**Hand-over after the customer visit: robotic lawn mower with charging dock**

The customer sells garden machines to private owners who don't want to mow, or to dig in a boundary wire. They want a battery mower that finds its own way, avoids toys and pets, and parks itself in a dock to charge. It must use their existing UWB garden beacons and their outdoor mains unit (28 V, 3.5 A).

- **Volume and price:** 60,000 sets a year, middle of the market. Cost matters, but not above safety.
- **Mowing:** at least 190 mm wide. Cutting height covers at least 35 to 50 mm, set by the owner in fixed steps without tools. Owners change blades themselves.
- **Ground:** slopes up to 40 %, at least 0.4 m/s on the level. It will drive into roots at full push and must survive that.
- **Energy:** 18 V system, 95 minutes a charge at an average draw of 60 W, recharged within 150 minutes. It must still charge when it arrives 6 mm off the dock's middle.
- **Size:** parked in its dock, no more than 510 mm wide, 950 long and 500 high.
- **Carrying:** mower no more than 14 kg, lifted with one hand; the carrying point takes 200 N.
- **Safety:** EN 50636-2-107. A stop control that anyone finds at once; blades at rest within 2 seconds of a stop or a lift.
- **Weather:** outdoors all season in sun and rain. Mower IP46, since owners hose it down; dock IPX4.

The maker is a garden-machinery firm with its own assembly, test and plastics shops. Its usual suppliers cover sheet metal, tube, extrusions, castings, forgings, turned and milled parts, rubber, foam, springs, printed prototypes, electronics and motors.

**Design reasoning**

**What slope and roots ask of the drive**

I plan for a 12 kg mower, 118 N. On a 40 % slope 44 N pulls it back, and at a rolling resistance of 0.12 wet grass adds 13 N, so the wheels must push 57 N. With 220 mm wheels, two gearmotors of 4 N m give 2 × 4 / 0.11 = 73 N. Their 45 rpm is 0.52 m/s. At the peak of 8 N m each they push 145 N on whatever meets a root first; the blow of 12 kg at 0.52 m/s, 1.6 J, comes before that and can load it more.

Four driven wheels would grip better. But two more gearmotors weigh 1.6 kg, which uses up most of the mass left under 14 kg, and skid steering scuffs the turf. I take two driven rear wheels and two front casters. The battery lies behind the axle, so about two thirds of the weight should rest on the driven wheels.

**A disc with loose blades**

A rigid bar blade passes every stone's blow to the motor. Three small blades on pivots fold back instead. The pivots lie at 84 mm radius and each blade reaches 26 mm further, so the cut is 220 mm wide. A 60 W motor drives the disc directly at 3,000 rpm, rated 0.18 N m. Each blade weighs 2.6 g and pulls on its pivot with 0.0026 × 314² × 0.093 = 24 N, less than 4 MPa beside its hole. Stones hit harder: 0.61 mm of hardened stainless steel has to be tested on them, and thickened if it breaks.

The guard is screwed to the motor's cup and travels with it, so the blades keep the same cover at every height. It clears the tips by about 9 mm.

**Changing the height without moving the mower**

Raising the chassis on its wheels would need a guide at every wheel. It would also shift the charging contacts by at least 15 mm, more than the 13 mm land on which the dock's springs press. So only the cutter moves, from 30 to 60 mm over the ground.

A knob under the lid turns a helical cam through 300° in seven settings, 5 mm apart. The cam lifts the cup on two 8 mm rods. The rods stand about half way between the cutter's weight and the cam's finger, each some 25 mm away, while a sleeve is only 22.5 mm long. With grease (friction 0.1) the finger must lift about 24 N for a 15 N cutter; dry, at 0.3, it would be about 85 N. The grease is therefore part of the design. The cam rises at 14.6° and doesn't hold itself; a ball detent under the knob does, with at least 15 N × 25 mm = 375 N mm against the cutter's 15 N × 36 mm / 2π = 86 N mm.

**One dry room, with few holes**

Sealing every control separately gives many chances to leak. Instead a tub and a cover form one sealed room for boards and motors. A 3.1 mm silicone gasket lies in a 2.4 mm groove, squeezed by 23 %, under 19 screws. The head above is a rain hood; a wall and a foam seal under it shut the key board in with the chassis.

The stop button, the casters' lift and the shell's bump are read by magnets through closed plastic or rubber walls. The knob's spindle turns in an O-ring, a bellows closes the gap round the cutter, and a membrane lets the room breathe.

**Stop, lift and bump**

The red button stands at the tail of the lid, 76 mm wide. A long button on two stems alone could jam when pressed at one end, so it is screwed to a lever that pivots 80 mm ahead. Two Hall channels read the lever's magnet, and either one drops the motors' relay. The disc is then braked through a resistor, and finally by shorting its windings.

The casters drop 10 mm when the nose is lifted, which moves a magnet. But the grip is at the tail, and a lift there leaves the casters standing while the disc turns. The tail needs lift sensing of its own. Still to be worked out is how the rear cover, which has both the grip and the lower edge, can rise a little on springs under the mower's weight and move a magnet, yet carry 200 N and stay down over roots. No mower may be released before a lift by the grip or by the tail's lower edge is shown to drop the same relay and bring the blades to rest within 2 seconds. The shell floats on four rubber mounts with at least 2.4 mm of room round the head.

**Carrying a wheel on a small gearbox**

A die-cast mount holds a 6901 bearing outside the gearbox. The wheel's middle is 27 mm beyond it. A threefold bump of 118 N bends the 12 mm shaft with 3.2 N m, or 19 MPa. The shaft's end has flats 8 mm apart; counting only the 8 mm circle inside them, 8 N m gives 80 MPa. A hexagonal zinc driver spreads that torque into the plastic hub.

**Parking on two contacts**

Contacts on the dock's floor would lie in wet clippings. Mine are on the flanks of the black head, 219 mm up and under the dock's hood. Noses on two arms steer the mower to within about 2 mm of the middle. Each bronze spring is formed to stand 8 mm further in than the contact. As a 76 mm cantilever of 14 × 0.76 mm it gives 0.39 N/mm, so at most 3 N in the middle and 2.3 N on the far side at 2 mm off, less what its foot gives. The contact's nose runs into its flank with a 30 mm radius, so the slope eases as the force grows.

The panoramic lens faces the sky and collects dirt, so a servo in the hood wipes it with a brush while the mower is parked.

**What 60,000 a year does to the shapes**

This volume pays for injection moulds, and moulding puts bosses, clips and seats into the walls for nothing. A thermoformed shell would need trimming and glued bosses. Most skins in the sun are ASA, coloured through. Tub, cup, guard and wheel hubs are glass-filled polypropylene; the cover is PC-ABS. Most walls are 2.4 to 3.8 mm and drafted. Blades and contacts are stamped, foam is die-cut, and seats that must run true are turned or bored.

I buy the motors, the 5S2P pack, cameras, vision computer, servo, UWB antenna, and standard seals and fasteners.

**Leads that move or come apart**

The cutter's leads have a loop for the 30 mm of travel. Leads to the head's cameras, contacts and main switch pass through slit grommets with their plugs already on. The only leads to the floating shell are those of the antenna and the rain sensor, each with its own sealed socket, so it lifts off.

**Building and servicing**

The bellows and its ring go into the tub first, then rods, cam and cutter, drives, casters, boards and battery. The head is built up, joined to the cover and lowered with it as one; fins on the cover guide the spindle into the cam. Rear cover, shell, guard, disc and wheels follow. The owner changes blades from below with one hex key. The battery comes out through a hatch with six screws, and a wheel after its cap and one nut.

**Against the brief**

The model still lacks the tail's own lift sensing.

- Cutting width 220 mm, height 30 to 60 mm in steps without tools, blades changed by the owner: met.
- Speed 0.52 m/s: met. Slope: torque is met, 73 N against 57 N. Grip is to be tested; the driven wheels need a friction of nearly 0.8 before the slope shifts weight onto them. If wet grass gives too little, the tyres need deeper lugs or the rear more weight.
- Run time: with 2.6 Ah cells the pack would hold 18 V × 5.2 Ah = 93.6 Wh, or 94 minutes at 60 W, about a minute too little; a third string of cells would add 280 g and a larger bay. The pack has 2.8 Ah cells of the same size instead, which may cost more: 18 V × 5.6 Ah = 100.8 Wh, or 101 minutes if the pack gives its full rating; to be tested. Over 100 Wh it also ships under the full rules for dangerous goods.
- Recharge: 5.6 Ah at 3 A is 112 minutes plus the taper, but 134 if the vision computer draws its 0.5 A meanwhile; to be tested against 150. If it takes longer, the computer must sleep or the charger's limit rise.
- Docking 6 mm off: to be tested. A dirty contact on a mower that scrapes along an arm's nose could still bend a spring. The force on that slope must be worked out before release, and the contact's nose made flatter if the spring yields.
- Existing mains unit: met; charging takes 21 V × 3 A = 63 W plus losses, of 98 W. Beacons, route finding and obstacle avoidance: to be tested.
- Parked size 460 × 852 × 443 mm: met.
- Mass about 12 kg, an estimate: to be weighed. The grip, a recess in the rear cover, at 200 N, and the guard and casters at 145 N and under the root's blow: to be tested.
- Stop control: red, 76 mm wide and uncovered on top; whether anyone finds it at once is to be tried with strangers.
- Blade stop within 2 seconds: missed as drawn when the mower is lifted by its tail; otherwise, like the rest of EN 50636-2-107, to be tested.
- IP46, IPX4 and a season of sun: to be tested.
- Price: not costed.

design.py (build123d, millimetres) builds the pieces and their assembly, and ends with product, the parts list, where each made piece names the folder of its shop programs. Its other words: bodies: what moves as one, the first standing still; joins: how the copies of a body hold; joints: a tree, each at 0 in the pose drawn; after: joints that move first; lifts_off: kept on by its weight, or free to be pulled out; stops: copies that meet at the end of a range; followers: pushed along until they touch; springs: their two ends; cables: drawn only; order: each copy with the way it comes from, and how far; show: about six seconds of the product at work; stands: false if it is held, hung or bolted down; mounted: what a wall, door or bench holds; comes_out: pulls right out; bends: pressed aside as the other moves; limbs: a latch, tab or flap that bends as part of its piece; yearly: how many are made in a year; spec: the ratings, loads, sizes and flows of such a product; turn: leaves its place by turning; drives: what moves each axis. Part 1 of 4:

FILE: design.py
"""Robot lawn mower, parked nose first in its charging station."""
import math
from functools import cache

from build123d import *


# x is the mower's right, y its heading; the origin lies on the lawn under the drive axle.
# An outline is a list of corners (x, y, radius); both() adds the left half to a right one.
WALL, THIN, RIB, SHELL_WALL = 3, 2.4, 1.8, 3.7
DRAFT, RIB_DRAFT, SHUT_DRAFT = 1, 0.6, 3  # the last is for a window's edge, where the mould's halves shut on each other
ROOT_R = 0.6  # at the root of a rib; between walls an inside corner has half the wall
BOSS_D, PILOT_D, CLEAR_D = 8, 3.2, 4.3  # for 3.9 thread-forming screws
SMALL_BOSS_D, SMALL_PILOT_D, SMALL_CLEAR_D = 6, 2.45, 3.2  # for 2.9 thread-forming screws
FILLED_PILOT_D, SMALL_FILLED_PILOT_D = 3.4, 2.6  # for both in glass-filled plastics and PC
INSERT_D, INSERT_L, M4_CLEAR = 5, 8, 4.5  # M4 heat-set inserts

# Stance
PLATE_TOP = 14
WHEEL_R = 110
AXLE_Z = PLATE_TOP + WHEEL_R
ARCH_Y, ARCH_R, ARCH_X = 5, 121, 176

# White shell. A row runs from the rim round the head (x, y) over the crease (x, y, z) to the hem (x, y, z);
# the last two numbers are the crowns of the top and of the flank.
SHELL_ROWS = [
    (0, -76, 0, -158, 236, 0, -164, 190, 3, 1),
    (33, -76, 55, -157, 236, 58, -163, 190, 3, 1),
    (60, -75, 100, -147, 235, 107, -157, 186, 3, 1),
    (76, -69, 135, -126, 233, 151, -140, 178, 3, 1),
    (90, -55, 160, -101, 232, 183, -116, 168, 3, 2),
    (102, -40, 175, -77, 235, 200, -92, 176, 2, 4),
    (113, -21, 181, -42, 248, 206, -46, 222, 2, 3),
    (118, 7, 183, 5, 255, 206, 5, 238, 2, 2),
    (118, 42, 183, 54, 246, 206, 49, 229, 2, 2),
    (118, 78, 183, 97, 221, 205, 86, 205, 2, 2),
    (118, 112, 181, 131, 180, 202, 116, 164, 2, 2),
    (118, 145, 174, 160, 166, 199, 142, 122, 2, 2),
    (118, 188, 169, 195, 169, 196, 190, 120, 3, 3),
    (118, 240, 168, 248, 167, 196, 250, 120, 3, 3),
    (117, 295, 166, 308, 164, 195, 318, 120, 3, 3),
    (113, 338, 158, 356, 163, 186, 370, 120, 3, 3),
    (100, 372, 138, 402, 164, 163, 420, 120, 2, 3),
    (76, 394, 104, 432, 166, 122, 458, 120, 2, 3),
    (38, 398, 52, 440, 166, 61, 469, 120, 2, 3),
    (0, 398, 0, 441, 166, 0, 470, 120, 2, 3)]
RIM_Z, RIM_FALL = 232, 0.15  # the rim's height over the axle, and its fall toward the nose
HEM_Z = 128
SEAM_Y, SEAM_Z, SEAM_FALL = -163, 202, 0.42  # the seam between shell and rear cover
SHELL_GAP, NOSE_GAP, SEAM_GAP = 3.5, 6, 1.5  # room for the shell to float: round the head, ahead of it, and over the rear cover
MAST_AT, MAST_SEAT, MAST_BOSS_TOP, MAST_TOP = (-94, -110), 246, 268, 428
MAST_BOSS_D, COLLAR_D, MAST_D, MAST_STUD = 44, 26, 15, 10
RAIN_AT, RAIN_Z = [(96, -96), (96, -111)], 240
SKIRT_SCREWS = [(178, 175), (177, 305), (140, 415), (50, 451)]
FRONT_POST, REAR_POST, POST_D, POST_L, REAR_POST_RISE, POST_SEAT_D = (144, 190), (72, -123), 10, 10, 10, 9

# Skirt: its crease in plan, and its section as (inset, z)
SKIRT_LINE = [(215, 96), (215, 170), (215, 250), (215, 322), (204, 379), (178, 431), (132, 471), (66, 482), (0, 483)]
SKIRT_SECTION = [(-1, 60), (0, 99), (19, HEM_Z)]
SKIRT_ROOM = [(2, 59), (3, 98), (20.6, HEM_Z - WALL)]
SKIRT_LEDGE = 46

# Rear cover: its widest line in plan, and its section as (inset, z at the tail, fall toward the wheels)
TAIL_LINE = [(205, -72), (201, -96), (185, -120), (152, -142), (107, -159), (58, -165), (0, -166)]
TAIL_SECTION = [(14, 62, 0), (2, 104, 0), (0, 150, 0.2), (0, 186, SEAM_FALL), (7, 212, SEAM_FALL)]
TAIL_FOOT, TAIL_LAND = 71.5, -152  # the lower edge, and where its land for the gate ends
GRIP_W, GRIP_Z, GRIP_BACK, GRIP_LUG_X = 116, (158, 192), -135, 47
FIELDS, FIELD, FIELD_PITCH, FIELD_Z = 8, (23, 18, 0.6), 28, 87  # shallow frames along the foot: width, height, depth
TAIL_TABS = [(36, -122, 144), (88, -88, 77)]  # screw (x, y) and the seat's height

# Head (the black band) and the top
PLINTH = [(72, -81, 22), (123, -14, 40), (123, 345, 60), (88, 403, 30)]
HEAD = [(69, -76, 20), (116, -12, 38), (110, 200, 300), (110, 350, 55), (80, 396, 26)]
HEAD_FOOT, SHOULDER_Z, DECK_Z, SHOULDER_IN, PLINTH_RISE = 162, 234, 242, 12, 1
TOP_Z, TOP_TILT = 258.5, 1  # the top's height over the hinge, and its rise toward the nose
HINGE_Y, KNUCKLE_R, HINGE_PIN_D, LID_OPEN = 254, 6, 6, 95
LID_ARM_X, LID_ARM_T, LID_ARM_L, LID_ARM_H, LID_FOOT = 63, 3.6, 20, 10, (54, 14)
LID_W, LID_TAIL, OPENING_TAIL, PANEL_NOSE, TOP_GAP, SCOOP_Z = 130, -33, -44, 366, 0.6, 244.5
WINDOW_Y, WINDOW_W, WINDOW_L = 205, 76, 48
STOP_Y, STOP_W, STOP_L, STOP_TOP, STOP_TRAVEL, STOP_STEM_X = -25, 76, 38, 263, 5, 25
STOP_FOOT, LEVER_Y, LEVER_W, LEVER_PIN_D, LEVER_MAGNET_Z = 236, 55, 63, 6, 213  # the lever under the deck that the stop button swings on
SWITCH_AT, SWITCH_D, SWITCH_L, ROCKER_TURN = (-46, 92), 20, 20, 20  # the main switch under the lid
CAMERA_Y, CAMERA_D, CAMERA_TOP, CAMERA_RING_D = 331, 20, 281, 54
# White top frame. A row runs from the opening (x, y) over the shoulder (x, y, z) to the edge (x, y).
FRAME_ROWS = [
    (0, -36, 0, -72, 251, 0, -80), (25, -36, 35, -72, 251, 38, -80), (44, -36, 62, -71, 251, 67, -79), (54, -32, 79, -61, 250, 86, -67),
    (60, -22, 97, -38, 249, 104, -43), (62, -4, 111, -12, 248, 119, -15), (62, 30, 114, 30, 248, 122, 30), (62, 110, 114, 110, 248, 122, 110),
    (62, 200, 114, 200, 248, 122, 200), (62, 280, 113, 285, 249, 122, 288), (62, 325, 106, 337, 251, 116, 341), (60, 350, 92, 374, 253, 101, 381),
    (50, 361, 71, 392, 254, 76, 402), (28, 363, 38, 396, 254, 40, 405), (0, 363, 0, 396, 254, 0, 405)]
FRAME_HEM = [(-85, 247), (190, 238), (410, 243)]
FRAME_SCREWS = [(76, -8), (80, 120), (80, 225), (78, 345)]
PANEL_SCREW = (46, 300)

# Station
PLATE = [(230, -205, 135), (230, 647, 16)]
PLATE_FLAT = [(214, -180, 115), (214, 637, 8)]
PLATE_EDGE = 4
RAIL_Y, RAIL_TOP, RAIL_X, PLINTH_Y = 165, 36, (178, 198, 227), 515
PEGS = [(197, -89), (208, 630), (50, 120), (130, 470)]  # the two inner pairs
STUD_X, STUD_Y, STUD_PITCH, STUD_D, STUD_H = (122, 206), (-194, 60), 21, 5, 2
TOWER = [(179, 314, 62), (192, 611, 7)]
TOWER_TOP, TOWER_DRAFT = 357, 0.6
MOUTH_W, MOUTH_TOP, MOUTH_R = 294, 331, 26
CHEEK = [(282, 230, 0), (472, 206, 14), (517.5, 146, 12)]  # lower edge of the hood's sides, (y, z, radius)
HATCH_Y, HATCH_W, HATCH_TOP = 571, 23, 74
COLUMN = [(124, 555, 8), (183, 528, 4), (185, 603, 5)]
TARGET_X, TARGET_W, TARGET_Z, TARGET_H, TARGET_T, DOT_D, DOT_PITCH = 94, 54, 106, 130, 1, 19, (25, 49)
HOOD_MID = [(156, 336, 55), (168, 610, 6)]
HOOD_CROWN = [(118, 366, 46), (132, 609, 5)]
HOOD_MID_Z, HOOD_TOP = 378, 389
MODULE = [(101, 379, 32), (118, 597, 5)]
MODULE_TOP, LAMP_Z, LAMP_W, LAMP_H = 434, 414, 82, 5
CAP = [(106, 373, 35), (122, 601, 4)]
CAP_CROWN = [(0, 437), (28, 441), (64, 443)]  # inset, height
BOLTS_IN_PLATE = {"column": [(45, 545)], "tower": [(32, 623), (88, 623)], "hatch": (172, HATCH_Y)}
COLUMN_SCREW, HOOD_SCREWS, MODULE_SCREWS, CAP_SCREWS = (140, 580), [(100, 355), (140, 520)], [(88, 470), (96, 570)], [(60, 480), (70, 560)]
DOCK_BOARD, DOCK_PITCH, DOCK_BOARD_Y, DOCK_BOARD_Z = (150, 56), (80, 46), 416, 410
SPRUE_BOSS, DOCK_LEAD, SERVO_LEAD, ARM_LEAD_Y, SOCKET_D, SOCKET_Z = (0, 540), (110, 580), (44, 450), 372, 10, 62
ARM_X, ARM_Y, ARM_W, ARM_L, ARM_FOOT, ARM_SCREWS = 143, 364, 30, 60, 240, [(118, 350), (118, 380)]
ARM_NOSE = [(128, 341, 1.5), (116, 339, 4), (116, 329, 6), (128, 322, 10), (146, 326, 10)]  # it steers the mower's top frame to within 2 mm of the middle
LEAF_T, LEAF_W, LEAF_Y, LEAF_SLOPE, LEAF_R, LEAF_HOLES = 0.76, 14, 347, 60, 2, (-3.5, 3.5)
LEAF_KNEE, LEAF_SCREW_X, LEAF_END, ARM_WEB, LEAF_CRANK, LEAF_TIP = 140, 147, 153, 295, 238, 213  # three places in x, and three heights
LEAF_PRELOAD = 8  # a free contact spring stands so much further in than the flank of the mower's contact, which bends it back
BRUSH_AT, BRUSH_W, BRUSH_Z, BRUSH_BACK, HOLDER_Y = (-47, 345), 40, (273, 305), (12, 5), 341
HOLDER_SCREWS, SERVO_AT, SERVO_Z, BRUSH_SWEEP = [(-22, 372), (68, 354)], (0, 405), 324, 60  # the servo swings the brush across the docked mower's lens
SERVO_CASE, SERVO_EARS, SERVO_PITCH, SERVO_MID, SERVO_HEIGHTS = (40.4, 20), (54.5, 2.5), (49.5, 10), -10.1, (-26.7, 10)  # standard servo, from its output and its ears
HORN_D, HORN_Z, HORN_PCD, HORN_PILOT = 20, (12, 16), 14, 7
PULL_X, PULL_W, PULL_Z = 80, 60, (281, 316)  # the slotted pull by which the holder is taken out

# Chassis
TUB = [(92, -110, 14), (131, -74, 20), (131, 340, 20), (96, 403, 16)]
TUB_WALL, RIM_TOP, TUB_DRAFT, FLANGE_W, LOW_FLOOR, HIGH_FLOOR, STEP_Y = 3.8, 158, 1.5, 17, 78, 105, 58
GUSSETS = (75, 98, 145, 168, 212, 234, 277, 299)
GROOVE, GROOVE_DEPTH, GASKET_H = (1, 5), 2.4, 3.1
COVER_SCREWS = [(0, -122), (110, -109), (142.5, -52), (142.5, 52), (142.5, 121), (142.5, 255), (142.5, 320), (127, 371), (84, 414.5), (28, 414.5)]
DOME, DOME_TOP = [(60, -62, 14), (92, -20, 14), (92, 335, 20)], 208
HEAD_SCREWS = [(66, 45), (76, 180), (66, 315)]
SHELL_LEAD, TAIL_LEAD, NOSE_LEAD, LEAD_HOLE = (50, -95), SWITCH_AT, (0, 268), 18  # the plugs pass through the grommets' holes
BULKHEADS = {"Rain": (8, 1, 11), "Mast": (6.35, 0.706, 9)}  # M8 x 1 sensor socket and 1/4-36 SMA jack: thread, pitch, across flats
PLUG_L, KEY_LEAD = 22, (-50, 151)
KEY_ROOM = [(36, 166.5, 6), (38, 139, 6), (65, 139, 8), (65, 236.5, 4)]  # middle of the wall that seals the key board to the chassis cover
TAIL_WIRES = [(0, 0, 3)]  # each grommet's holes: x, y, and the cable's diameter
NOSE_WIRES = [(-2.5, 3, 3), (2.5, 3, 3), (2.5, -2.5, 2.5), (-2.5, -2.5, 2.5)]
FINS, FIN_L = [(TUB[1][0], 130, 180), (TUB[1][0], 300, 180), (45, TUB[3][1], 270), (25, TUB[0][1], 90)], 24  # on the cover: place on the tub's outline, and the way inward
BAY_Y, BAY_W, BAY_L, BAY_TOP, BATTERY_LEAD = -65, 103, 42, 150, (-40, -53)
BATTERY, BATTERY_SOCKET, HATCH_SCREWS = (100, 40, 68), (16, 8, 6), [(0, -93.5), (64, -82), (64, -48), (0, -36.5)]
FOAM_T, FOAM_GAP, PAD_T = 2, 1.4, 5  # foam seals as cut and as squeezed, and the battery's pad
KEY_SEAL_W, KEY_SEAL_T, KEY_SEAL_GAP = 6, 3, 1.9
BOARD_T, MAIN_BOARD, MAIN_BOARD_Y, MAIN_BOARD_Z, BOARD_MARGIN = 1.6, (164, 120), 24, 152, 5
KEY_BOARD, KEY_BOARD_Y, HALL_BOARD, HALL_HOLES, HUNG = (124, 64), 202, (20, 36), 13, 8.5
KEY_X, KEY_PITCH, KEY_D, LCD = 46, 26, 11, (64, 38, 8)
COMPUTER, COMPUTER_Y, COMPUTER_Z = (100, 60), 296, 118
SPEAKER_Y, SPEAKER_D, SPEAKER_H, SPEAKER_EAR_X = 369, 40, 5.5, 26
MAGNET, LARGE_MAGNET, BUMP_AT, BUMP_MAGNET_AT = (6, 3), (12, 4), (100, -70), (100, -77)
NOSE_CAMERA_Y, NOSE_CAMERA_Z, NOSE_LENS_D, NOSE_EAR_X, DEPTH_EYE = 378, 212, 18, 34, (20, 10)
CAMERA_EAR_X = 23
CONTACT_Z, CONTACT_T, CONTACT_X, CONTACT_Y, CONTACT_TABS, CONTACT_SCREW_X = 219, 1.9, (110.6, 119), (272, 357, 386), (288, 320), 97
CONTACT_LEAD_R = 30  # from the contact's nose to its flank: the slope eases as the spring's force rises

# Wheel drives, along the axle from the middle
MOUNT_X, MOUNT_T, MOUNT_BOLTS, COLLAR_BORE = 139, 4, (27, 19), 44
GEARMOTOR_D, GEARMOTOR_L, GEARMOTOR_PCD, GEARMOTOR_PILOT, AXLE_D, AXLE_PLAY, AXLE_END, AXLE_FLATS = 42, 108, 36, 24, 12, 0.03, 10, 8
WHEEL_X, TYRE_W, RIM_R, TYRE_T, LUGS, LUG_T = 152, 38, 98, 4, 20, 4.5
WEB_Z, NAVE, HOOK_R, HOOK_Z, DRIVER_FLATS, DRIVER_FLANGE = 16, (10, 29), 77, 33, 19, (26, 2.5)  # from the wheel's inner face
NAVE_PLAY = 0.3  # the hub's end room under the washer, which is clamped on the driver
CAP_R, CAP_RING, CAP_FACE, CAP_Z = 97, 86, 80, (41, 47.5, 48.5)

# Casters
CASTER_AT, TRAIL, CASTER_R, CASTER_W, CASTER_DROP = (92, 362), 27, 37.5, 32, 10
STEM_D, STEM_COLLAR, STEM_FOOT, FORK_TOP, FORK_GAP, FORK_LEG, CASTER_AXLE_D = 8, 13, 12, 102, 35, 3.8, 6
SLEEVE_D, SLEEVE_BORE, SLEEVE_L, SLEEVE_FLANGE, SLEEVE_BARB = 11.4, 8.1, 19, 15, 2.5  # the same sleeve guides the casters and the cutter
TOWER_HIGH, TOWER_D, TOWER_CAP = HIGH_FLOOR + SLEEVE_L, 18, (5, 19)  # the cap's reach under and over the tower's top
CLIP, AXLE_CLIP, CLIP_GROOVE, AXLE_GROOVE = (7, 14, 0.9), (5, 11, 0.7), 0.95, 0.75  # DIN 6799: groove, outside, thickness; the grooves' widths

# Cutter, drawn at 45 mm over the ground
CUT_Y, CUT_TRAVEL, BLADE_Z = 190, 15, PLATE_TOP + 45
BLADE_L, BLADE_W, BLADE_T, BLADE_HEEL, BLADE_BEVEL, BLADE_R, PIVOT_D, PIVOT_L = 35, 18, 0.61, 9, 20, 84, 5.5, 1.2
DISC_R, DISC_Z, HUB_D, HUB_T, HUB_H, HUB_PCD, HUB_BOSS, HUB_SPIGOT = 95, BLADE_Z + PIVOT_L, 42, 5, 13, 30, 18, 12
CUP_R, CUP_FLOOR, CUP_TOP, GUARD_PCD, GUARD_R = 43, 80, 180, 70, 123
CUT_MOTOR_D, CUT_MOTOR_L, CUT_MOTOR_PCD, CUT_MOTOR_PILOT, CUT_SHAFT_D, CUT_SHOULDER_D, CUT_SHAFT_TAP = 57, 58, 38, 25, 8, 10, 11
ROD_R, ROD_ANGLE, ROD_D, ROD_L, ROD_FLOAT = 54, -27, 8, 70, 0.7  # the rods stand half way between the cutter's weight and the cam that lifts it
WELL_R, WELL_TOP, CUFF_R, CUFF_L, FOLDS, FOLD_R = 60, 131, 47.5, 10, 3, (44.5, 55.8)
LOW_CUFF_L, BEAD_R, BEAD_GAP, BEAD_SQUEEZE, CLAMP_SCREWS, CLAMP_R, CLAMP_H, CLAMP_CHAMFER = 8, 52, 2, 0.6, 8, 55.7, 9, 1.2
KNOB_Y, KNOB_TURN, KNOB_STEPS, KNOB_R, KNOB_Z, KNOB_TOP, KNOB_WELL = 117, 150, 7, 27, 227, 250, 31
CAM_R, CAM_FOOT, CAM_MID, CAM_TOP, CAM_WALL, CAM_STUB, FINGER_R = 22, 136, 166, 190, 4, 24, 2.5
CAM_LEAD = 180 * 2 * CUT_TRAVEL / KNOB_TURN
SPINDLE_D, SPINDLE_FLAT, SPINDLE_Z, SPINDLE_CLIP, DETENT_R, NOTCH, BALL_D = 7.938, 6.5, (172, 241), 198, 25, 1.8, 4.5  # 5/16 in bright bar


def lean(height, draft=DRAFT):
    return abs(height) * math.tan(math.radians(draft))


def both(half):
    """The right half's corners or places, and their mirror images."""
    return [*half, *[(-c[0], *c[1:]) for c in reversed(half) if c[0]]]


def oblong(w, l, r, x=0, y=0):
    return [(x + w / 2, y - l / 2, r), (x + w / 2, y + l / 2, r), (x - w / 2, y + l / 2, r), (x - w / 2, y - l / 2, r)]


def polar(r, angle, x=0, y=0):
    return x + r * math.cos(math.radians(angle)), y + r * math.sin(math.radians(angle))


def outline(corners, inset=0, z=0):
    """The wire through anticlockwise corners (x, y, radius), drawn in by inset."""
    points, turns = [Vector(c[0], c[1], z) for c in corners], []
    for k, p in enumerate(points):
        a, b = (p - points[k - 1]).normalized(), (points[(k + 1) % len(points)] - p).normalized()
        side, left = math.copysign(1, a.cross(b).Z), Vector(-a.Y - b.Y, a.X + b.X).normalized()
        cos = math.sqrt((1 + a.dot(b)) / 2)
        p, r = p + left * (inset / cos), corners[k][2] and max(corners[k][2] - side * inset, 0.5)
        reach = r * math.sqrt(1 - cos * cos) / cos
        turns.append((p - a * reach, p + left * (side * r * (1 / cos - 1)), p + b * reach, r))
    edges = []
    for k, (start, mid, end, r) in enumerate(turns):
        edges += [Edge.make_line(turns[k - 1][2], start)] + ([Edge.make_three_point_arc(start, mid, end)] if r else [])
    return Wire(edges)


def stack(corners, *levels):
    """A solid through one outline at levels (z, inset)."""
    return Solid.make_loft([outline(corners, inset, z) for z, inset in levels], ruled=True)


def prism(corners, z0, z1, inset=0, draft=DRAFT):
    """Narrows from z0 to z1 by its draft."""
    return stack(corners, (z0, inset), (z1, inset + lean(z1 - z0, draft)))


def cone(at, z0, z1, d, draft=RIB_DRAFT):
    """d across at z0, narrowing toward z1; a negative draft widens it."""
    plane = Plane((*at[:2], z0), x_dir=(1, 0, 0), z_dir=(0, 0, z1 - z0))
    if not draft:
        return Solid.make_cylinder(d / 2, abs(z1 - z0), plane)
    return Solid.make_cone(d / 2, d / 2 - lean(z1 - z0, draft), abs(z1 - z0), plane)


def pin(at, z0, z1, d):
    return cone(at, z0, z1, d, 0)


def boss(at, tip, root, d=BOSS_D):
    return cone(at, tip, root, d, -RIB_DRAFT)


def rib(a, b, tip, root, t=RIB):
    """A drafted wall from a to b, t thick at its tip."""
    a, b = Vector(*a[:2]), Vector(*b[:2])
    n = Vector(a.Y - b.Y, b.X - a.X).normalized() * (t / 2)
    return prism([(p.X, p.Y, 0) for p in (a - n, b - n, b + n, a + n)], tip, root, draft=-RIB_DRAFT)


def block(x0, x1, y0, y1, z0, z1):
    return Solid.make_box(x1 - x0, y1 - y0, z1 - z0, Plane((x0, y0, z0)))


def side_cut(corners, x0=-400, x1=400):
    """An outline in (y, z), drawn across the mower."""
    return Solid.extrude(Plane.YZ.offset(x0) * Face(outline(corners)), (x1 - x0, 0, 0))


def under(y, z, rise):
    """All that lies under the plane through (y, z) that rises by so much a millimetre toward the nose."""
    return side_cut([(-400, -300, 0), (800, -300, 0), (800, z + rise * (800 - y), 0), (-400, z + rise * (-400 - y), 0)])


def turned(profile):
    """A solid of revolution about z through (r, z)."""
    return Solid.revolve(Face(Wire.make_polygon([(r, 0, z) for r, z in profile])), 360, Axis.Z)


def edges_at(shape, z, rise=0):
    """The edges that lie level at z, or in the plane that rises from there toward the nose."""
    return [e for e in shape.edges() if all(abs((e @ t).Z - z - rise * (e @ t).Y) < 0.01 for t in (0, 0.4, 1))]


def nearest(shapes, *places):
    return [shapes.sort_by_distance(p)[0] for p in places]


def rounded(solid, radius, z, rise=0):
    return solid.fillet(radius, edges_at(solid, z, rise))


def inside_corners(shape, *heights, rise=0):
    """The sharp, hollow edges; with heights, only those that lie there."""
    level, sides = {e for z in heights for e in edges_at(shape, z, rise)} if heights else set(shape.edges()), {}
    for face in shape.faces():
        for edge in filter(level.__contains__, face.edges()):
            sides.setdefault(edge, []).append(face.normal_at(edge @ 0.5))
    return ShapeList(e for e, ways in sides.items() if ways[0].cross(ways[-1]).dot(e % 0.5) < -0.5)


def flip(shape):
    return shape.mirror(Plane.YZ)


def paces(points):
    """Spline parameters that follow the points' spacing."""
    out = [0]
    for a, b in zip(points, points[1:]):
        out.append(out[-1] + (Vector(b) - Vector(a)).length)
    return out


def ring(half, steps):
    """A smooth closed line through the right half's points, tail to nose, and their mirror images."""
    ends = [(half[1].X - half[0].X) / (steps[1] - steps[0]), (half[-1].X - half[-2].X) / (steps[-1] - steps[-2])]
    right = Edge.make_spline(half, [Vector(e, 0, 0) for e in ends], parameters=steps, scale=False)
    left = Edge.make_spline([Vector(-p.X, p.Y, p.Z) for p in half[::-1]], [Vector(e, 0, 0) for e in ends[::-1]], parameters=[steps[-1] - s for s in steps[::-1]], scale=False)
    return Wire([right, left])


def hull(*bands):
    """The solid inside bands of rings; each band is smooth, and bands meet in a crease."""
    faces = [f for band in bands for f in Shell.make_loft(band, ruled=len(band) == 2).faces()]
    return Solid(Shell([Face(bands[0][0]), *faces, Face(bands[-1][-1])])).fix()


def normals(grid):
    """For rings of points from the top down: the outward way by which each moves when the surface moves by one."""
    out = []
    for i, row in enumerate(grid):
        out.append([])
        for k, p in enumerate(row):
            along = Vector(1 if k == 0 else -1, 0, 0) if k in (0, len(row) - 1) else (row[k + 1] - p).normalized() + (p - row[k - 1]).normalized()
            sides = [(b[k] - a[k]).cross(along).normalized() for a, b in zip(grid[max(i - 1, 0):i + 1], grid[max(i, 1):i + 2])]
            n = sum(sides, Vector()).normalized()
            out[-1].append(n / n.dot(sides[0]))
    return out


def crowned(a, b, crowns):
    """The ring half way from a to b, raised by each row's crown."""
    mid = [(p + q) / 2 for p, q in zip(a, b)]
    return [p + n * c for p, n, c in zip(mid, normals([a, mid, b])[1], crowns)]


def sunk(grid, depth):
    return [[p - n * depth for p, n in zip(*rows)] for rows in zip(grid, normals(grid))]


def bow(line, inset, height, y_end):
    """A line from the right end to the middle, drawn in, mirrored, and closed straight across at y_end."""
    points, half = [Vector(*p) for p in line], []
    way = math.copysign(1, line[-1][1] - line[0][1])
    for k, p in enumerate(points):
        t = Vector(-1, 0) if k == len(points) - 1 else ((points[k + 1] - p).normalized() + ((p - points[k - 1]).normalized() if k else Vector())).normalized()
        p = p + Vector(-t.Y, t.X) * (way * inset)
        half.append((p.X, p.Y if k else y_end))
    return Wire([edge := Edge.make_spline([Vector(x, y, height(y)) for x, y in both(half)], parameters=paces(both(line))), Edge.make_line(edge @ 1, edge @ 0)])


def top_z(y):
    return TOP_Z + math.tan(math.radians(TOP_TILT)) * (y - HINGE_Y)


def under_top(depth=0):
    return under(HINGE_Y, TOP_Z - depth, math.tan(math.radians(TOP_TILT)))


def arches(grow=0, x=ARCH_X):
    right = Solid.make_cylinder(ARCH_R + grow, 200, Plane((x - grow, ARCH_Y, AXLE_Z), z_dir=(1, 0, 0), x_dir=(0, 0, -1)))
    return [right, flip(right)]


# ---------------------------------------------------------------- skins


@cache
def shell_body(depth=0):
    """The white shell as one solid, depth under its skin."""
    rim = [Vector(r[0], r[1], RIM_Z - RIM_FALL * r[1]) for r in SHELL_ROWS]
    crease, hem = [Vector(*r[2:5]) for r in SHELL_ROWS], [Vector(*r[5:8]) for r in SHELL_ROWS]
    grid = sunk([rim, crowned(rim, crease, [r[8] for r in SHELL_ROWS]), crease, crowned(crease, hem, [r[9] for r in SHELL_ROWS]), hem], depth)
    grid[0] = [p - Vector(0, 0, 1.05 * depth) for p in rim]
    grid.append([Vector(p.X * 1.01, p.Y + (p.Y - 150) * 0.01, 100 - depth) for p in grid[-1]])
    rings = [ring(row, paces(crease)) for row in grid]
    return hull(rings[:3], rings[2:5], rings[4:])


def under_shell(rise=0):
    """What lies under the shell's hem and its rear seam."""
    return side_cut([(-300, -50, 0), (600, -50, 0), (600, HEM_Z + rise, 0), (SEAM_Y + (SEAM_Z - HEM_Z) / SEAM_FALL, HEM_Z + rise, 0), (-300, SEAM_Z + rise + SEAM_FALL * (300 + SEAM_Y), 0)])


def skirt_body(section, y_end=SKIRT_LINE[0][1]):
    return Solid.make_loft([bow(SKIRT_LINE, inset, lambda y: z, y_end) for inset, z in section], ruled=True)


@cache
def tail_body(depth=0):
    """The rear cover as one solid, depth under its skin."""
    rings = [bow(TAIL_LINE, inset + depth, lambda y: z - fall * (y - SEAM_Y), TAIL_LINE[0][1] + depth) for inset, z, fall in TAIL_SECTION]
    return hull(rings[:2], rings[1:4], rings[3:])


def hem_of_frame(rise=0):
    """What lies under the top frame's edge."""
    arc = Edge.make_three_point_arc(*[(-200, y, z + rise) for y, z in FRAME_HEM])
    a, b = arc @ 0, arc @ 1
    rest = Wire.make_polygon([b, b + Vector(0, 80, 0), Vector(-200, b.Y + 80, 100), Vector(-200, a.Y - 80, 100), a - Vector(0, 80, 0), a], close=False)
    return Solid.extrude(Face(Wire([arc, *rest.edges()])), (400, 0, 0))


@cache
def frame_body(depth=0):
    """The top frame as one solid, depth under its skin."""
    lip = [Vector(r[0], r[1], top_z(r[1])) for r in FRAME_ROWS]
    shoulder, edge = [Vector(*r[2:5]) for r in FRAME_ROWS], [Vector(*r[5:], 234) for r in FRAME_ROWS]
    grid = sunk([lip, crowned(lip, shoulder, [1] * len(lip)), shoulder, crowned(shoulder, edge, [1.5] * len(lip)), edge], depth)
    grid[0], grid[-1] = [p - Vector(0, 0, depth) for p in lip], [Vector(p.X, p.Y, 234 - depth / 2) for p in grid[-1]]
    rings = [ring(row, paces(shoulder)) for row in grid]
    return hull(rings[:3], rings[2:])


def head_body(depth=0):
    foot = HEAD_FOOT - depth
    plinth = stack(both(PLINTH), (foot, depth - lean(DECK_Z - foot)), (DECK_Z - depth, depth)) & under(0, RIM_Z + PLINTH_RISE - depth, -RIM_FALL)
    upper = stack(both(HEAD), (foot, depth - lean(SHOULDER_Z - foot)), (SHOULDER_Z - depth / 2, depth), (DECK_Z - depth, SHOULDER_IN + depth / 3))
    body = plinth + upper
    if not depth:  # the ledge's inside corner is rounded along the shoulder and along the band
        for stretch in (block(-200, 200, -56, -20, 0, 300), block(-200, 200, 10, 500, 0, 300)):
            piece = body & stretch
            body = body - stretch + piece.fillet(THIN / 2, inside_corners(piece, RIM_Z + PLINTH_RISE, rise=-RIM_FALL))
        return body
    ledge = ShapeList(edges_at(body, RIM_Z + PLINTH_RISE - depth, -RIM_FALL)) - inside_corners(body, RIM_Z + PLINTH_RISE - depth, rise=-RIM_FALL)
    return body.fillet(THIN / 2, [*ledge.filter_by_position(Axis.Y, 0, 500), *edges_at(body, SHOULDER_Z - depth / 2)])


def plate_body(depth=0):
    """The station's plate with its side rails and the tower's plinth."""
    rim = [outline(both(PLATE), depth - 0.2, -depth), outline(both(PLATE), depth, PLATE_EDGE - depth * 0.8), outline(both(PLATE_FLAT), depth / 4, PLATE_TOP - depth)]
    inner, crest, toe = RAIL_X
    nose = PLATE[1][1]
    foot = [(toe, RAIL_Y, 3), (toe, nose - 3, 14), (-toe, nose - 3, 14), (-toe, RAIL_Y, 3), (8 - inner, RAIL_Y, 3), (8 - inner, PLINTH_Y - 8, 20), (inner - 8, PLINTH_Y - 8, 20), (inner - 8, RAIL_Y, 3)]
    top = [(crest, RAIL_Y + 4, 3), (crest, TOWER[1][1] + 6, 8), (-crest, TOWER[1][1] + 6, 8), (-crest, RAIL_Y + 4, 3), (-inner, RAIL_Y + 4, 3), (-inner, PLINTH_Y, 26), (inner, PLINTH_Y, 26), (inner, RAIL_Y + 4, 3)]
    rails = Solid.make_loft([outline(foot, depth * 1.05 - 0.1, 1 - 2 * depth), outline(foot, depth * 1.05, 5 - depth / 2), outline(top, depth * 0.5, RAIL_TOP - depth)], ruled=True)
    rails += prism(oblong(220, 40, 8, 0, nose - 32), RAIL_TOP - depth, 1 - 2 * depth, depth, -5)
    return Solid.make_loft(rim, ruled=True) + rails


def tower_body(depth=0):
    return stack(both(TOWER), (RAIL_TOP - depth, depth - lean(TOWER_TOP - RAIL_TOP, TOWER_DRAFT)), (TOWER_TOP - depth, depth))


def hood_body(depth=0):
    rings = [outline(both(TOWER), depth - 1.2, TOWER_TOP - depth), outline(both(TOWER), depth - 1.15, TOWER_TOP + 3 - depth / 2),
             outline(both(HOOD_MID), depth, HOOD_MID_Z - depth * 0.6), outline(both(HOOD_CROWN), depth, HOOD_TOP - depth)]
    return hull(rings[:2], rings[1:])


def cap_body(depth=0):
    crown = [outline(both([(x, y, max(r, 1.4 * inset + 4)) for x, y, r in CAP]), inset + depth + 0.05, z - depth * 0.8) for inset, z in CAP_CROWN]
    return hull([outline(both(CAP), depth, MODULE_TOP - depth), crown[0]], crown)


def tub_body(depth=0):
    """The tub's outside: deep round the drives and the battery, high over cutter and casters."""
    floor = side_cut([(STEP_Y - depth - 1, 0, 0), (500, 0, 0), (500, HIGH_FLOOR + depth, 0), (STEP_Y - depth + 2, HIGH_FLOOR + depth, 6 + depth)])
    body = prism(both(TUB), RIM_TOP + depth, LOW_FLOOR + depth, depth - lean(depth, TUB_DRAFT), TUB_DRAFT) - floor
    return body.fillet(1.5 * TUB_WALL - depth, [*edges_at(body, LOW_FLOOR + depth), *[e for e in edges_at(body, HIGH_FLOOR + depth) if abs(e.center().X) > 1 or e.center().Y > CUT_Y]])


def on_axle(side, x):
    """A frame on the drive axle at x, with z pointing out of the mower."""
    return Plane((side * x, 0, AXLE_Z), x_dir=(0, side, 0), z_dir=(side, 0, 0))


def facing_back(y):
    """A frame whose x and y are the mower's x and z, and whose z points to the tail from y."""
    return Plane.XZ.offset(-y)


def around(count, r, first=0, x=0, y=0):
    return [polar(r, first + 360 * k / count, x, y) for k in range(count)]


def corners_of(size, margin, x=0, y=0):
    return [c[:2] for c in oblong(size[0] - 2 * margin, size[1] - 2 * margin, 0, x, y)]


def sleeve_seat(at, mouth, way):
    return cone(at, mouth - way, mouth + way * (SLEEVE_L + 1), SLEEVE_D + 0.06)


def rod_socket(at, *levels):
    """Through levels (z, how far it is opened out). The left one is a slot, so that its rod finds the cup's own pitch."""
    d = ROD_D + 0.1
    if at[0] < 0:
        return stack(oblong(d + 2 * ROD_FLOAT, d + 0.02, d / 2, *at), *[(z, -wider) for z, wider in levels])
    return Pos(*at) * turned([(0, levels[0][0]), *[(d / 2 + wider, z) for z, wider in levels], (0, levels[-1][0])])


def hall_holes(at):
    return [(at[0], at[1] + s * HALL_HOLES) for s in (-1, 1)]


def tub_holes():
    """For each side slide of the tub: the motor's opening and the four pilot holes round it."""
    return [pin((0, 0), 1, -20, COLLAR_BORE), *[cone(p, 1, -9.7, FILLED_PILOT_D) for p in corners_of([2 * v for v in MOUNT_BOLTS], 0)]]


MAIN_HOLES = corners_of(MAIN_BOARD, BOARD_MARGIN, 0, MAIN_BOARD_Y)
KEY_HOLES = corners_of(KEY_BOARD, BOARD_MARGIN, 0, KEY_BOARD_Y)
DOCK_HOLES = corners_of(DOCK_PITCH, 0, 0, DOCK_BOARD_Y)
COMPUTER_HOLES = corners_of(COMPUTER, BOARD_MARGIN, 0, COMPUTER_Y)
KEYS = [(s * KEY_X, WINDOW_Y + t * KEY_PITCH / 2) for s in (-1, 1) for t in (-1, 1)]
COVER_TOP, CEILING, DOME_CEILING = RIM_TOP + WALL, DECK_Z - THIN, DOME_TOP - WALL
HUNG_Z = CEILING - HUNG  # top face of what hangs under the head's deck
HALL_Z = RIM_TOP - HUNG
HALLS = [*both([CASTER_AT]), *both([BUMP_AT])]
STOP_HALL_Z = DOME_CEILING - HUNG
POSTS = [(*p, COVER_TOP) for p in both([FRONT_POST])] + [(*p, COVER_TOP + REAR_POST_RISE) for p in both([REAR_POST])]
EARS, RODS = both([polar(ROD_R, ROD_ANGLE)]), both([polar(ROD_R, ROD_ANGLE, 0, CUT_Y)])
EAR_Z = CUP_TOP - SLEEVE_L
SPEAKER_Z = HIGH_FLOOR + TUB_WALL + FOAM_GAP
SPEAKER_EARS = both([(SPEAKER_EAR_X, SPEAKER_Y)])
ROD_Z = (EAR_Z + CUP_TOP - ROD_L) / 2
ROD_MOUTH, ROD_FUNNEL = EAR_Z - CUT_TRAVEL - SLEEVE_BARB - 0.5, CUP_TOP + CUT_TRAVEL + 1.5  # of the sockets in tub and cover
STOP_STEMS = both([(STOP_STEM_X, STOP_Y)])
LEVER_Z, LEVER_PIN_X = STOP_FOOT - WALL, LEVER_W / 2 + 3.5
STOP_TAIL = 0.8  # taken off the button's tail, which swings back as it sinks
STOP_TURN = math.degrees(math.asin((STOP_TRAVEL - 0.03) / (LEVER_Y - STOP_Y + STOP_L / 2 - STOP_TAIL)))
CLAMP_HOLES = around(CLAMP_SCREWS, CLAMP_R)
HINGE_Z = TOP_Z - KNUCKLE_R
RING_Z = 260.5
DETENT_AT = (DETENT_R, KNOB_Y)
SKIRT_TOP = SKIRT_SECTION[-1][1]
TOWER_CEILING = TOWER_TOP - WALL
TOWER_SKEW = math.degrees(math.atan2(TOWER[1][0] - TOWER[0][0], TOWER[1][1] - TOWER[0][1]))
HATCH_X = TOWER[1][0] - lean(TOWER[1][1] - HATCH_Y, TOWER_SKEW) + lean(TOWER_TOP - RAIL_TOP, TOWER_DRAFT)


# ---------------------------------------------------------------- the mower's covers


def mast_socket(grow=0):
    """The collar's seat in the mast boss, open toward the tail."""
    x, y = MAST_AT
    half, floor = 9.5 + grow, MAST_SEAT - grow
    slot = [(x - half, floor, 7 + grow), (x + half, floor, 7 + grow), (x + half + lean(280 - floor), 280, 0), (x - half - lean(280 - floor), 280, 0)]
    return [cone(MAST_AT, floor, 280, COLLAR_D + 0.4 + 2 * grow, -DRAFT), Solid.extrude(Plane.XZ.offset(2 - y) * Face(outline(slot)), (0, -30, 0))]


def rain_dish(grow=0):
    (x, y0), (_, y1) = RAIN_AT
    return prism(oblong(10, y0 - y1 + 11, 4.5, x, (y0 + y1) / 2), RAIN_Z - 1 - grow, 250, -grow, -10)


def mast_boss(depth=0):
    return cone(MAST_AT, MAST_BOSS_TOP - depth, 228 - depth, MAST_BOSS_D - 3 - 2 * depth, -3)


def make_shell():
    opening = both([*PLINTH[:2], *[(x, y + NOSE_GAP - SHELL_GAP, r) for x, y, r in PLINTH[2:]]])
    with BuildPart() as room:
        add(shell_body(SHELL_WALL))
        fillet(nearest(room.edges(), *both([SHELL_ROWS[3][2:5]])), SHELL_WALL / 2)  # along the crease
        add(mast_boss(THIN))
        add([*mast_socket(THIN), rain_dish(THIN)], mode=Mode.SUBTRACT)
    with BuildPart() as bosses:
        add([boss(p, HEM_Z, 200) for p in both(SKIRT_SCREWS)])
        add([boss(p, p[2] + POST_L, 260, 9.5) for p in POSTS])
        add([*[boss(p, COVER_TOP + 3, 260, LARGE_MAGNET[0] + 3.5) for p in both([BUMP_MAGNET_AT])], *[boss(p, RAIN_Z - 9, RAIN_Z - 2, 7) for p in RAIN_AT]])
        add(shell_body(1.5), mode=Mode.INTERSECT)
    with BuildPart() as bores:
        add([cone(p, HEM_Z - 2, 200, PILOT_D) for p in both(SKIRT_SCREWS)])
        add([pin(p, p[2] + POST_L - 1, p[2] + POST_L + 11, INSERT_D) for p in POSTS])
        add([cone(p, p[2] + POST_L + 11, 260, INSERT_D) for p in POSTS])
        add([s for p in both([BUMP_MAGNET_AT]) for s in (pin(p, COVER_TOP, COVER_TOP + 3 + LARGE_MAGNET[1], LARGE_MAGNET[0] + 0.2), cone(p, COVER_TOP + 3 + LARGE_MAGNET[1], 260, LARGE_MAGNET[0] - 0.6))])
        add(shell_body(WALL), mode=Mode.INTERSECT)
    with BuildPart() as shell:
        add([shell_body(), mast_boss()])
        add([*mast_socket(), rain_dish()], mode=Mode.SUBTRACT)
        add(room.part, mode=Mode.SUBTRACT)
        add([under_shell(), *arches(), prism(opening, 150, 270, -SHELL_GAP, 0)], mode=Mode.SUBTRACT)
        add(bosses.part)
        add(bores.part, mode=Mode.SUBTRACT)
        add([pin(MAST_AT, 235, 250, MAST_STUD + 0.5), *[pin(p, 225, 245, 3) for p in RAIN_AT]], mode=Mode.SUBTRACT)
    return shell.part


def skirt_end():
    """The wheel arches, which at the skirt's top run out on a leaning tangent for the mould"""
    y, low = ARCH_Y + lean(ARCH_R, 45 - SHUT_DRAFT / 2), AXLE_Z - ARCH_R
    return side_cut([(-ARCH_R, low, 0), (y, low, ARCH_R), (y + lean(2 * ARCH_R, SHUT_DRAFT), AXLE_Z + ARCH_R, 0), (-ARCH_R, AXLE_Z + ARCH_R, 0)])


def make_skirt():
    end = SKIRT_LINE[0][1] - 1
    with BuildPart() as ends:  # the walls that close the skirt toward the wheels
        add(arches(THIN, 192))
        add(skirt_body([(i + 1, z + 0.5 * (z < 70) - 0.5 * (z > 120)) for i, z in SKIRT_SECTION]), mode=Mode.INTERSECT)
        add(under(0, 101, 0), mode=Mode.SUBTRACT)
    with BuildPart() as skirt:
        add(skirt_body(SKIRT_SECTION))
        add(skirt_body(SKIRT_ROOM, end), mode=Mode.SUBTRACT)
        fillet(inside_corners(skirt.part, SKIRT_TOP - WALL), WALL / 2)
        add(skirt_body([(SKIRT_LEDGE - 0.2, SKIRT_TOP - 5), (SKIRT_LEDGE, SKIRT_TOP + 1)], end), mode=Mode.SUBTRACT)
        add(ends.part)
        add(skirt_end(), mode=Mode.SUBTRACT)
        add([pin(p, SKIRT_TOP - 4, SKIRT_TOP + 1, CLEAR_D) for p in both(SKIRT_SCREWS)], mode=Mode.SUBTRACT)
    return skirt.part


def grip(depth=0, r=6):
    """The recess in the rear cover that a hand carries the mower by."""
    low, high = GRIP_Z
    return facing_back(0) * rounded(prism(oblong(GRIP_W - 3, high - low - 2, r, 0, (low + high) / 2), -GRIP_BACK - depth, 175, -depth, -2), WALL / 2 + depth, -GRIP_BACK - depth)


def under_tail():
    """The rear cover's lower edge rises toward the wheels for the mould"""
    tail, nose = TAIL_LAND - 50, TAIL_LAND + 250
    return side_cut([(tail, 0, 0), (nose, 0, 0), (nose, TAIL_FOOT + lean(nose - TAIL_LAND, SHUT_DRAFT), 0), (TAIL_LAND, TAIL_FOOT, 0), (tail, TAIL_FOOT - lean(TAIL_LAND - tail, RIB_DRAFT), 0)])


def make_rear_cover():
    web, side = 6.6, 8.5  # an upper tab is the web of an H, a lower one the floor of a U
    channel = both([(9, -WALL, 0), (9, 9, 0), (7.6, 9, 0), (7.6, 0, 1.5)])
    girder = both([(web, -WALL, 1.2), (web, -20, 0), (side, -20, 0), (side, 9, 0), (web, 9, 0), (web, 0, 1.2)])
    with BuildPart() as inner:
        for x, y, z in both(TAIL_TABS[1:]):
            add([facing_back(0) * Pos(x, z) * prism(section, -y - 8 + back, 180, 0.08 - lean(back, RIB_DRAFT), -RIB_DRAFT) for section, back in ((oblong(18, WALL, 0, 0, -WALL / 2), 0), (channel, 30))])
        add([facing_back(0) * Pos(x, z) * prism(girder, -y - 7, 180, 0.08, -RIB_DRAFT) for x, y, z in both(TAIL_TABS[:1])])  # these carry the mower by its grip
        add(tail_body(1.5), mode=Mode.INTERSECT)
    with BuildPart() as fields:
        add([facing_back(0) * prism(oblong(*FIELD[:2], 3, FIELD_PITCH * (k - (FIELDS - 1) / 2), FIELD_Z), 135, 170, draft=-DRAFT) for k in range(FIELDS)])
        add(tail_body(FIELD[2]), mode=Mode.SUBTRACT)
    with BuildPart() as cover:
        add(tail_body())
        add(under_shell(-SEAM_GAP), mode=Mode.INTERSECT)
        add([tail_body(WALL), under_tail(), *arches(0, 150)], mode=Mode.SUBTRACT)
        add(grip(WALL, 2.5) & tail_body(1.5))
        fillet(inside_corners(cover.part), 0.8)  # round the grip's root
        add(inner.part)
        fillet(inside_corners(cover.part).filter_by_position(Axis.Z, TAIL_TABS[0][2] - 21, TAIL_TABS[0][2] + 10), ROOT_R)
        add([grip(), fields.part], mode=Mode.SUBTRACT)
        add([facing_back(0) * cone((x, GRIP_Z[1] - 1), -GRIP_BACK - 1, 159, 16, 3) & grip(1.5) for x in (-GRIP_LUG_X, GRIP_LUG_X)])
        add([facing_back(0) * cone((x, GRIP_Z[1] - 1), -GRIP_BACK - 4, 156.5, 11, 3) for x in (-GRIP_LUG_X, GRIP_LUG_X)], mode=Mode.SUBTRACT)
        add([pin(p, p[2] - 5, p[2] + 1, CLEAR_D) for p in both(TAIL_TABS)], mode=Mode.SUBTRACT)
    return cover.part


def contact_slots():
    return [block(100, 116, y - 5.2, y + 5.2, CONTACT_Z - 0.2, CONTACT_Z + CONTACT_T + 0.2) for y in CONTACT_TABS]


def nose_windows():
    return [facing_back(0) * pin((x, NOSE_CAMERA_Z), -388, -410, d + 0.2) for x, d in ((0, NOSE_LENS_D), DEPTH_EYE)]

def make_head():
    """A rain hood over the sealed chassis. A wall under its deck shuts the key board in with the chassis; all else under it is sealed in itself, and water runs off at its foot."""
    knob, floor, camera = (0, KNOB_Y), KNOB_Z - 0.3, (0, CAMERA_Y)
    stop, slot = LID_ARM_H * math.cos(math.radians(LID_OPEN - TOP_TILT - 90)), HINGE_PIN_D / 2 + 0.15
    chimneys = [oblong(LID_ARM_T + 1.4, LID_ARM_L + stop, ROOT_R, x, HINGE_Y + (LID_ARM_L - stop) / 2) for x in (-LID_ARM_X, LID_ARM_X)]
    posts = both([*HEAD_SCREWS, (STOP_W / 2, STOP_Y)])
    small = [*KEY_HOLES, *both([(CAMERA_EAR_X, CAMERA_Y)])]
    wall_foot, cradle = DOME_TOP + KEY_SEAL_GAP, LEVER_PIN_D / 2 + 0.15
    hangers = [*[(*p, HUNG_Z) for p in small], *both([(NOSE_EAR_X, NOSE_CAMERA_Y, NOSE_CAMERA_Z + 12)]), *both([(CONTACT_SCREW_X - 1, y, CONTACT_Z + CONTACT_T) for y in CONTACT_TABS])]
    with BuildPart() as head:
        add(head_body())
        add(head_body(THIN), mode=Mode.SUBTRACT)
        fillet(inside_corners(head.part, CEILING).filter_by_position(Axis.Y, PLINTH[0][1], HEAD[0][1] + SHOULDER_IN), 1)  # across the tail
        # the walls of the knob's well and of the key board's room
        add(cone(knob, floor - THIN, DECK_Z - 1, 2 * (KNOB_WELL + THIN), -DRAFT))
        add(prism(both(KEY_ROOM), wall_foot, CEILING + 0.3, -1, -RIB_DRAFT) - prism(both(KEY_ROOM), wall_foot - 1, CEILING + 1, 1, RIB_DRAFT))
        fillet(inside_corners(head.part, CEILING).filter_by_position(Axis.Y, KNOB_Y - 2 * KNOB_WELL, HINGE_Y).filter_by_position(Axis.X, -LID_W / 2 - 5, LID_W / 2 + 5), THIN / 2)
        # the height knob's well, with its stops, ticks, drain, detent boss and spindle tube
        add([boss(knob, DOME_TOP, floor - 1, 13), boss(DETENT_AT, floor - 12, floor - 1, 15)])
        add(rounded(cone(knob, floor, DECK_Z + 1, 2 * KNOB_WELL, -DRAFT), ROOT_R, floor), mode=Mode.SUBTRACT)
        add([Pos(*knob) * Rot(Z=90 + s * KNOB_TURN) * block(KNOB_R + 0.8, KNOB_WELL + 1, min(2 * s, 4.5 * s), max(2 * s, 4.5 * s), floor - 1, KNOB_Z + 2.7) for s in (-1, 1)])
        add([Pos(*knob) * Rot(Z=90 - KNOB_TURN + k * 2 * KNOB_TURN / (KNOB_STEPS - 1)) * block(KNOB_WELL + 2, KNOB_WELL + 8, -0.6, 0.6, DECK_Z - 0.4, DECK_Z + 1) for k in range(KNOB_STEPS)], mode=Mode.SUBTRACT)
        add([pin(knob, 200, 230, SPINDLE_D + 0.3), pin(DETENT_AT, 200, 230, 9), pin((0, KNOB_Y - DETENT_R), 200, 230, 4)], mode=Mode.SUBTRACT)
        # bosses, the stop button's posts, spring seats and cradles, the lid's cradles, stops and magnets, and the camera's gland
        add([boss(p, DOME_TOP, CEILING + 1) for p in posts])
        fillet(nearest(inside_corners(head.part, CEILING), *[(*p, CEILING) for p in posts]), 1)
        add([boss(p, p[2], CEILING + 0.3, SMALL_BOSS_D) for p in hangers])
        fillet(nearest(inside_corners(head.part, CEILING), *[(*p[:2], CEILING) for p in hangers]), ROOT_R)
        add([rib((x, LEVER_Y - 7), (x, LEVER_Y + 7), LEVER_Z - 5, CEILING + 0.3, 3.8) for x in (-LEVER_PIN_X + 1, LEVER_PIN_X - 1)])
        fillet(inside_corners(head.part, CEILING).filter_by_position(Axis.Y, LEVER_Y - 8, LEVER_Y + 8).filter_by_position(Axis.X, -LEVER_PIN_X - 2, LEVER_PIN_X + 2), 1)
        add(side_cut([(LEVER_Y - cradle - 0.6, LEVER_Z - 6, 0), (LEVER_Y + cradle + 0.6, LEVER_Z - 6, 0), (LEVER_Y + cradle, LEVER_Z + cradle, cradle - 0.1), (LEVER_Y - cradle, LEVER_Z + cradle, cradle - 0.1)], -40, 40), mode=Mode.SUBTRACT)
        add([s for p in STOP_STEMS for s in (boss(p, STOP_FOOT, CEILING + 1, 12.5), boss(p, DECK_Z + 3, DECK_Z - 1, 11.6))])
        add([prism(oblong(4.4, 20, 1, x, HINGE_Y), HINGE_Z + 2.4, DECK_Z - 1, draft=-DRAFT) for x in (-LID_W / 2 - 3, LID_W / 2 + 3)])
        add(side_cut([(HINGE_Y - slot, HINGE_Z + 0.1 - slot, slot - 0.05), (HINGE_Y + slot, HINGE_Z + 0.1 - slot, slot - 0.05), (HINGE_Y + slot + 0.2, 270, 0), (HINGE_Y - slot - 0.2, 270, 0)], -80, 80), mode=Mode.SUBTRACT)
        add([*[prism(c, DECK_Z - 1, HUNG_Z, -THIN) for c in chimneys], *[boss(p, DECK_Z - 6, DECK_Z - 1, 10) for p in both([LID_FOOT])], boss(camera, HUNG_Z + 4.1, CEILING + 1, CAMERA_D + 8)])
        fillet(nearest(inside_corners(head.part, CEILING), (*camera, CEILING), *both([(LID_ARM_X, HINGE_Y, CEILING)])), 1)
        add([*[prism(c, HUNG_Z - 1, DECK_Z + 1, draft=0) for c in chimneys], *[pin(p, DECK_Z - 1 - MAGNET[1], DECK_Z + 1, MAGNET[0] + 0.2) for p in both([LID_FOOT])]], mode=Mode.SUBTRACT)
        add([pin(camera, HUNG_Z, HUNG_Z + 5.55, CAMERA_D + 5), pin(camera, HUNG_Z, DECK_Z + 1, CAMERA_D + 0.2)], mode=Mode.SUBTRACT)
        add([cone(p, DOME_TOP - 1, CEILING, PILOT_D) for p in posts], mode=Mode.SUBTRACT)
        add([cone(p, p[2] - 1, CEILING + 0.4 * (p[2] == HUNG_Z), SMALL_PILOT_D) for p in hangers], mode=Mode.SUBTRACT)
        add([cone(p, STOP_FOOT, DECK_Z + 4, 9.2, -RIB_DRAFT) for p in STOP_STEMS], mode=Mode.SUBTRACT)
        # openings in the deck and the walls
        holes = [*[(p, SMALL_CLEAR_D) for p in both([*FRAME_SCREWS, PANEL_SCREW])], *[(p, KEY_D + 0.6) for p in KEYS], (SWITCH_AT, SWITCH_D + 0.2)]
        add([pin(p, CEILING - 0.2, DECK_Z + 1, d) for p, d in holes], mode=Mode.SUBTRACT)
        add(prism(oblong(LCD[0] - 4, LCD[1] - 4, 2, 0, WINDOW_Y), CEILING - 1, DECK_Z + 1, draft=0), mode=Mode.SUBTRACT)
        add([*contact_slots(), *map(flip, contact_slots()), *nose_windows()], mode=Mode.SUBTRACT)
    return head.part


SCOOP_TOP = top_z(OPENING_TAIL) - 3


def top_opening():
    return prism(oblong(LID_W, PANEL_NOSE - OPENING_TAIL, 14, 0, (PANEL_NOSE + OPENING_TAIL) / 2), SCOOP_TOP, 280, -TOP_GAP, 0)


def scoop(depth=0):
    """The recess on both sides of the stop button, where a finger gets under the lid."""
    ring_at = lambda tail, inset, z: outline(both([(LID_W / 2, tail, 14), (LID_W / 2, LID_TAIL + 16 - 2 * depth, 0)]), inset - TOP_GAP - depth, z)
    return Solid.make_loft([ring_at(OPENING_TAIL, 0, SCOOP_TOP + depth), ring_at(OPENING_TAIL + 7, 0.2, SCOOP_Z - depth)], ruled=True)


def make_top_frame():
    with BuildPart() as bosses:
        add([boss(p, DECK_Z, 270, SMALL_BOSS_D) for p in both(FRAME_SCREWS)])
        add(frame_body(1.2), mode=Mode.INTERSECT)
    with BuildPart() as frame:
        add(frame_body())
        add([frame_body(THIN), hem_of_frame()], mode=Mode.SUBTRACT)
        add(scoop(THIN) & frame_body(1))
        add([top_opening(), scoop(), *[prism(plan, 240, SCOOP_TOP, -TOP_GAP, 0) for plan in (oblong(STOP_W, STOP_L, 9, 0, STOP_Y), oblong(LID_W, 60, 12, 0, LID_TAIL + 30))]], mode=Mode.SUBTRACT)
        add(bosses.part)
        add(block(-LID_W / 2 - 7, LID_W / 2 + 7, HINGE_Y - 11, HINGE_Y + 11, DECK_Z, HINGE_Z + HINGE_PIN_D / 2 + 0.2), mode=Mode.SUBTRACT)  # closes the lid's cradles
        add([cone(p, DECK_Z - 1, top_z(p[1]) - 3.6, SMALL_PILOT_D) for p in both(FRAME_SCREWS)], mode=Mode.SUBTRACT)
    return frame.part


def arm_notches():
    """They take the lid's arms, and are open toward the tail and the sides."""
    x, y = LID_ARM_X - LID_ARM_T / 2 - 1, HINGE_Y + LID_ARM_L + 1.8
    right = prism(oblong(50, 80, 0, x + 25, y - 40), TOP_Z - THIN - 0.1, DECK_Z - 1, draft=-SHUT_DRAFT)
    return [right, flip(right)]


def make_camera_panel():
    tail, x = HINGE_Y + KNUCKLE_R + TOP_GAP, LID_W / 2
    plan, room = [both([(x, tail, r), (x, PANEL_NOSE, 14)]) for r in (0.8, 4)]
    with BuildPart() as panel:
        add(prism(plan, DECK_Z, 265) & under_top())
        add(pin((0, CAMERA_Y), 255, RING_Z, CAMERA_RING_D - 5.2))
        add(rounded(prism(room, DECK_Z - 1, 265, 2) & under_top(THIN), 1, top_z(0) - THIN, math.tan(math.radians(TOP_TILT))), mode=Mode.SUBTRACT)
        add([boss(p, DECK_Z, top_z(p[1]) - 1, SMALL_BOSS_D) for p in both([PANEL_SCREW])])
        add([cone(p, DECK_Z - 1, top_z(p[1]) - THIN, SMALL_PILOT_D) for p in both([PANEL_SCREW])], mode=Mode.SUBTRACT)
        add(pin((0, CAMERA_Y), 250, 270, CAMERA_D + 0.4), mode=Mode.SUBTRACT)
        add(arm_notches(), mode=Mode.SUBTRACT)
    return panel.part


def make_camera_ring():
    r, hole = CAMERA_RING_D / 2, CAMERA_D / 2 + 0.1
    with BuildPart() as collar:
        with BuildSketch(Plane.XZ):
            Polygon((r, -0.1), (r - 0.2, 2.5), (r - 2, 4.5), (19, 6), (18, 5), (17, 6.5), (hole + 1.5, 11.5), (hole, 11.5), (hole, 9), (16.5, 3.5), (r - 3.5, 2.3), (r - 3.8, 0), (r - 2.4, 0), (r - 2.4, -0.1), align=None)
        revolve(axis=Axis.Z)
    return collar.part


def knuckle(r):
    return side_cut([(-400, -9, 0), (r, -9, 0), (r, r, r), (-400, r, 0)])


LID_FEET = both([(LID_FOOT[0], LID_FOOT[1] - HINGE_Y)])
LID_FOOT_Z = DECK_Z - HINGE_Z + lean(HINGE_Y - LID_FOOT[1] + 4.5, TOP_TILT) + 0.02
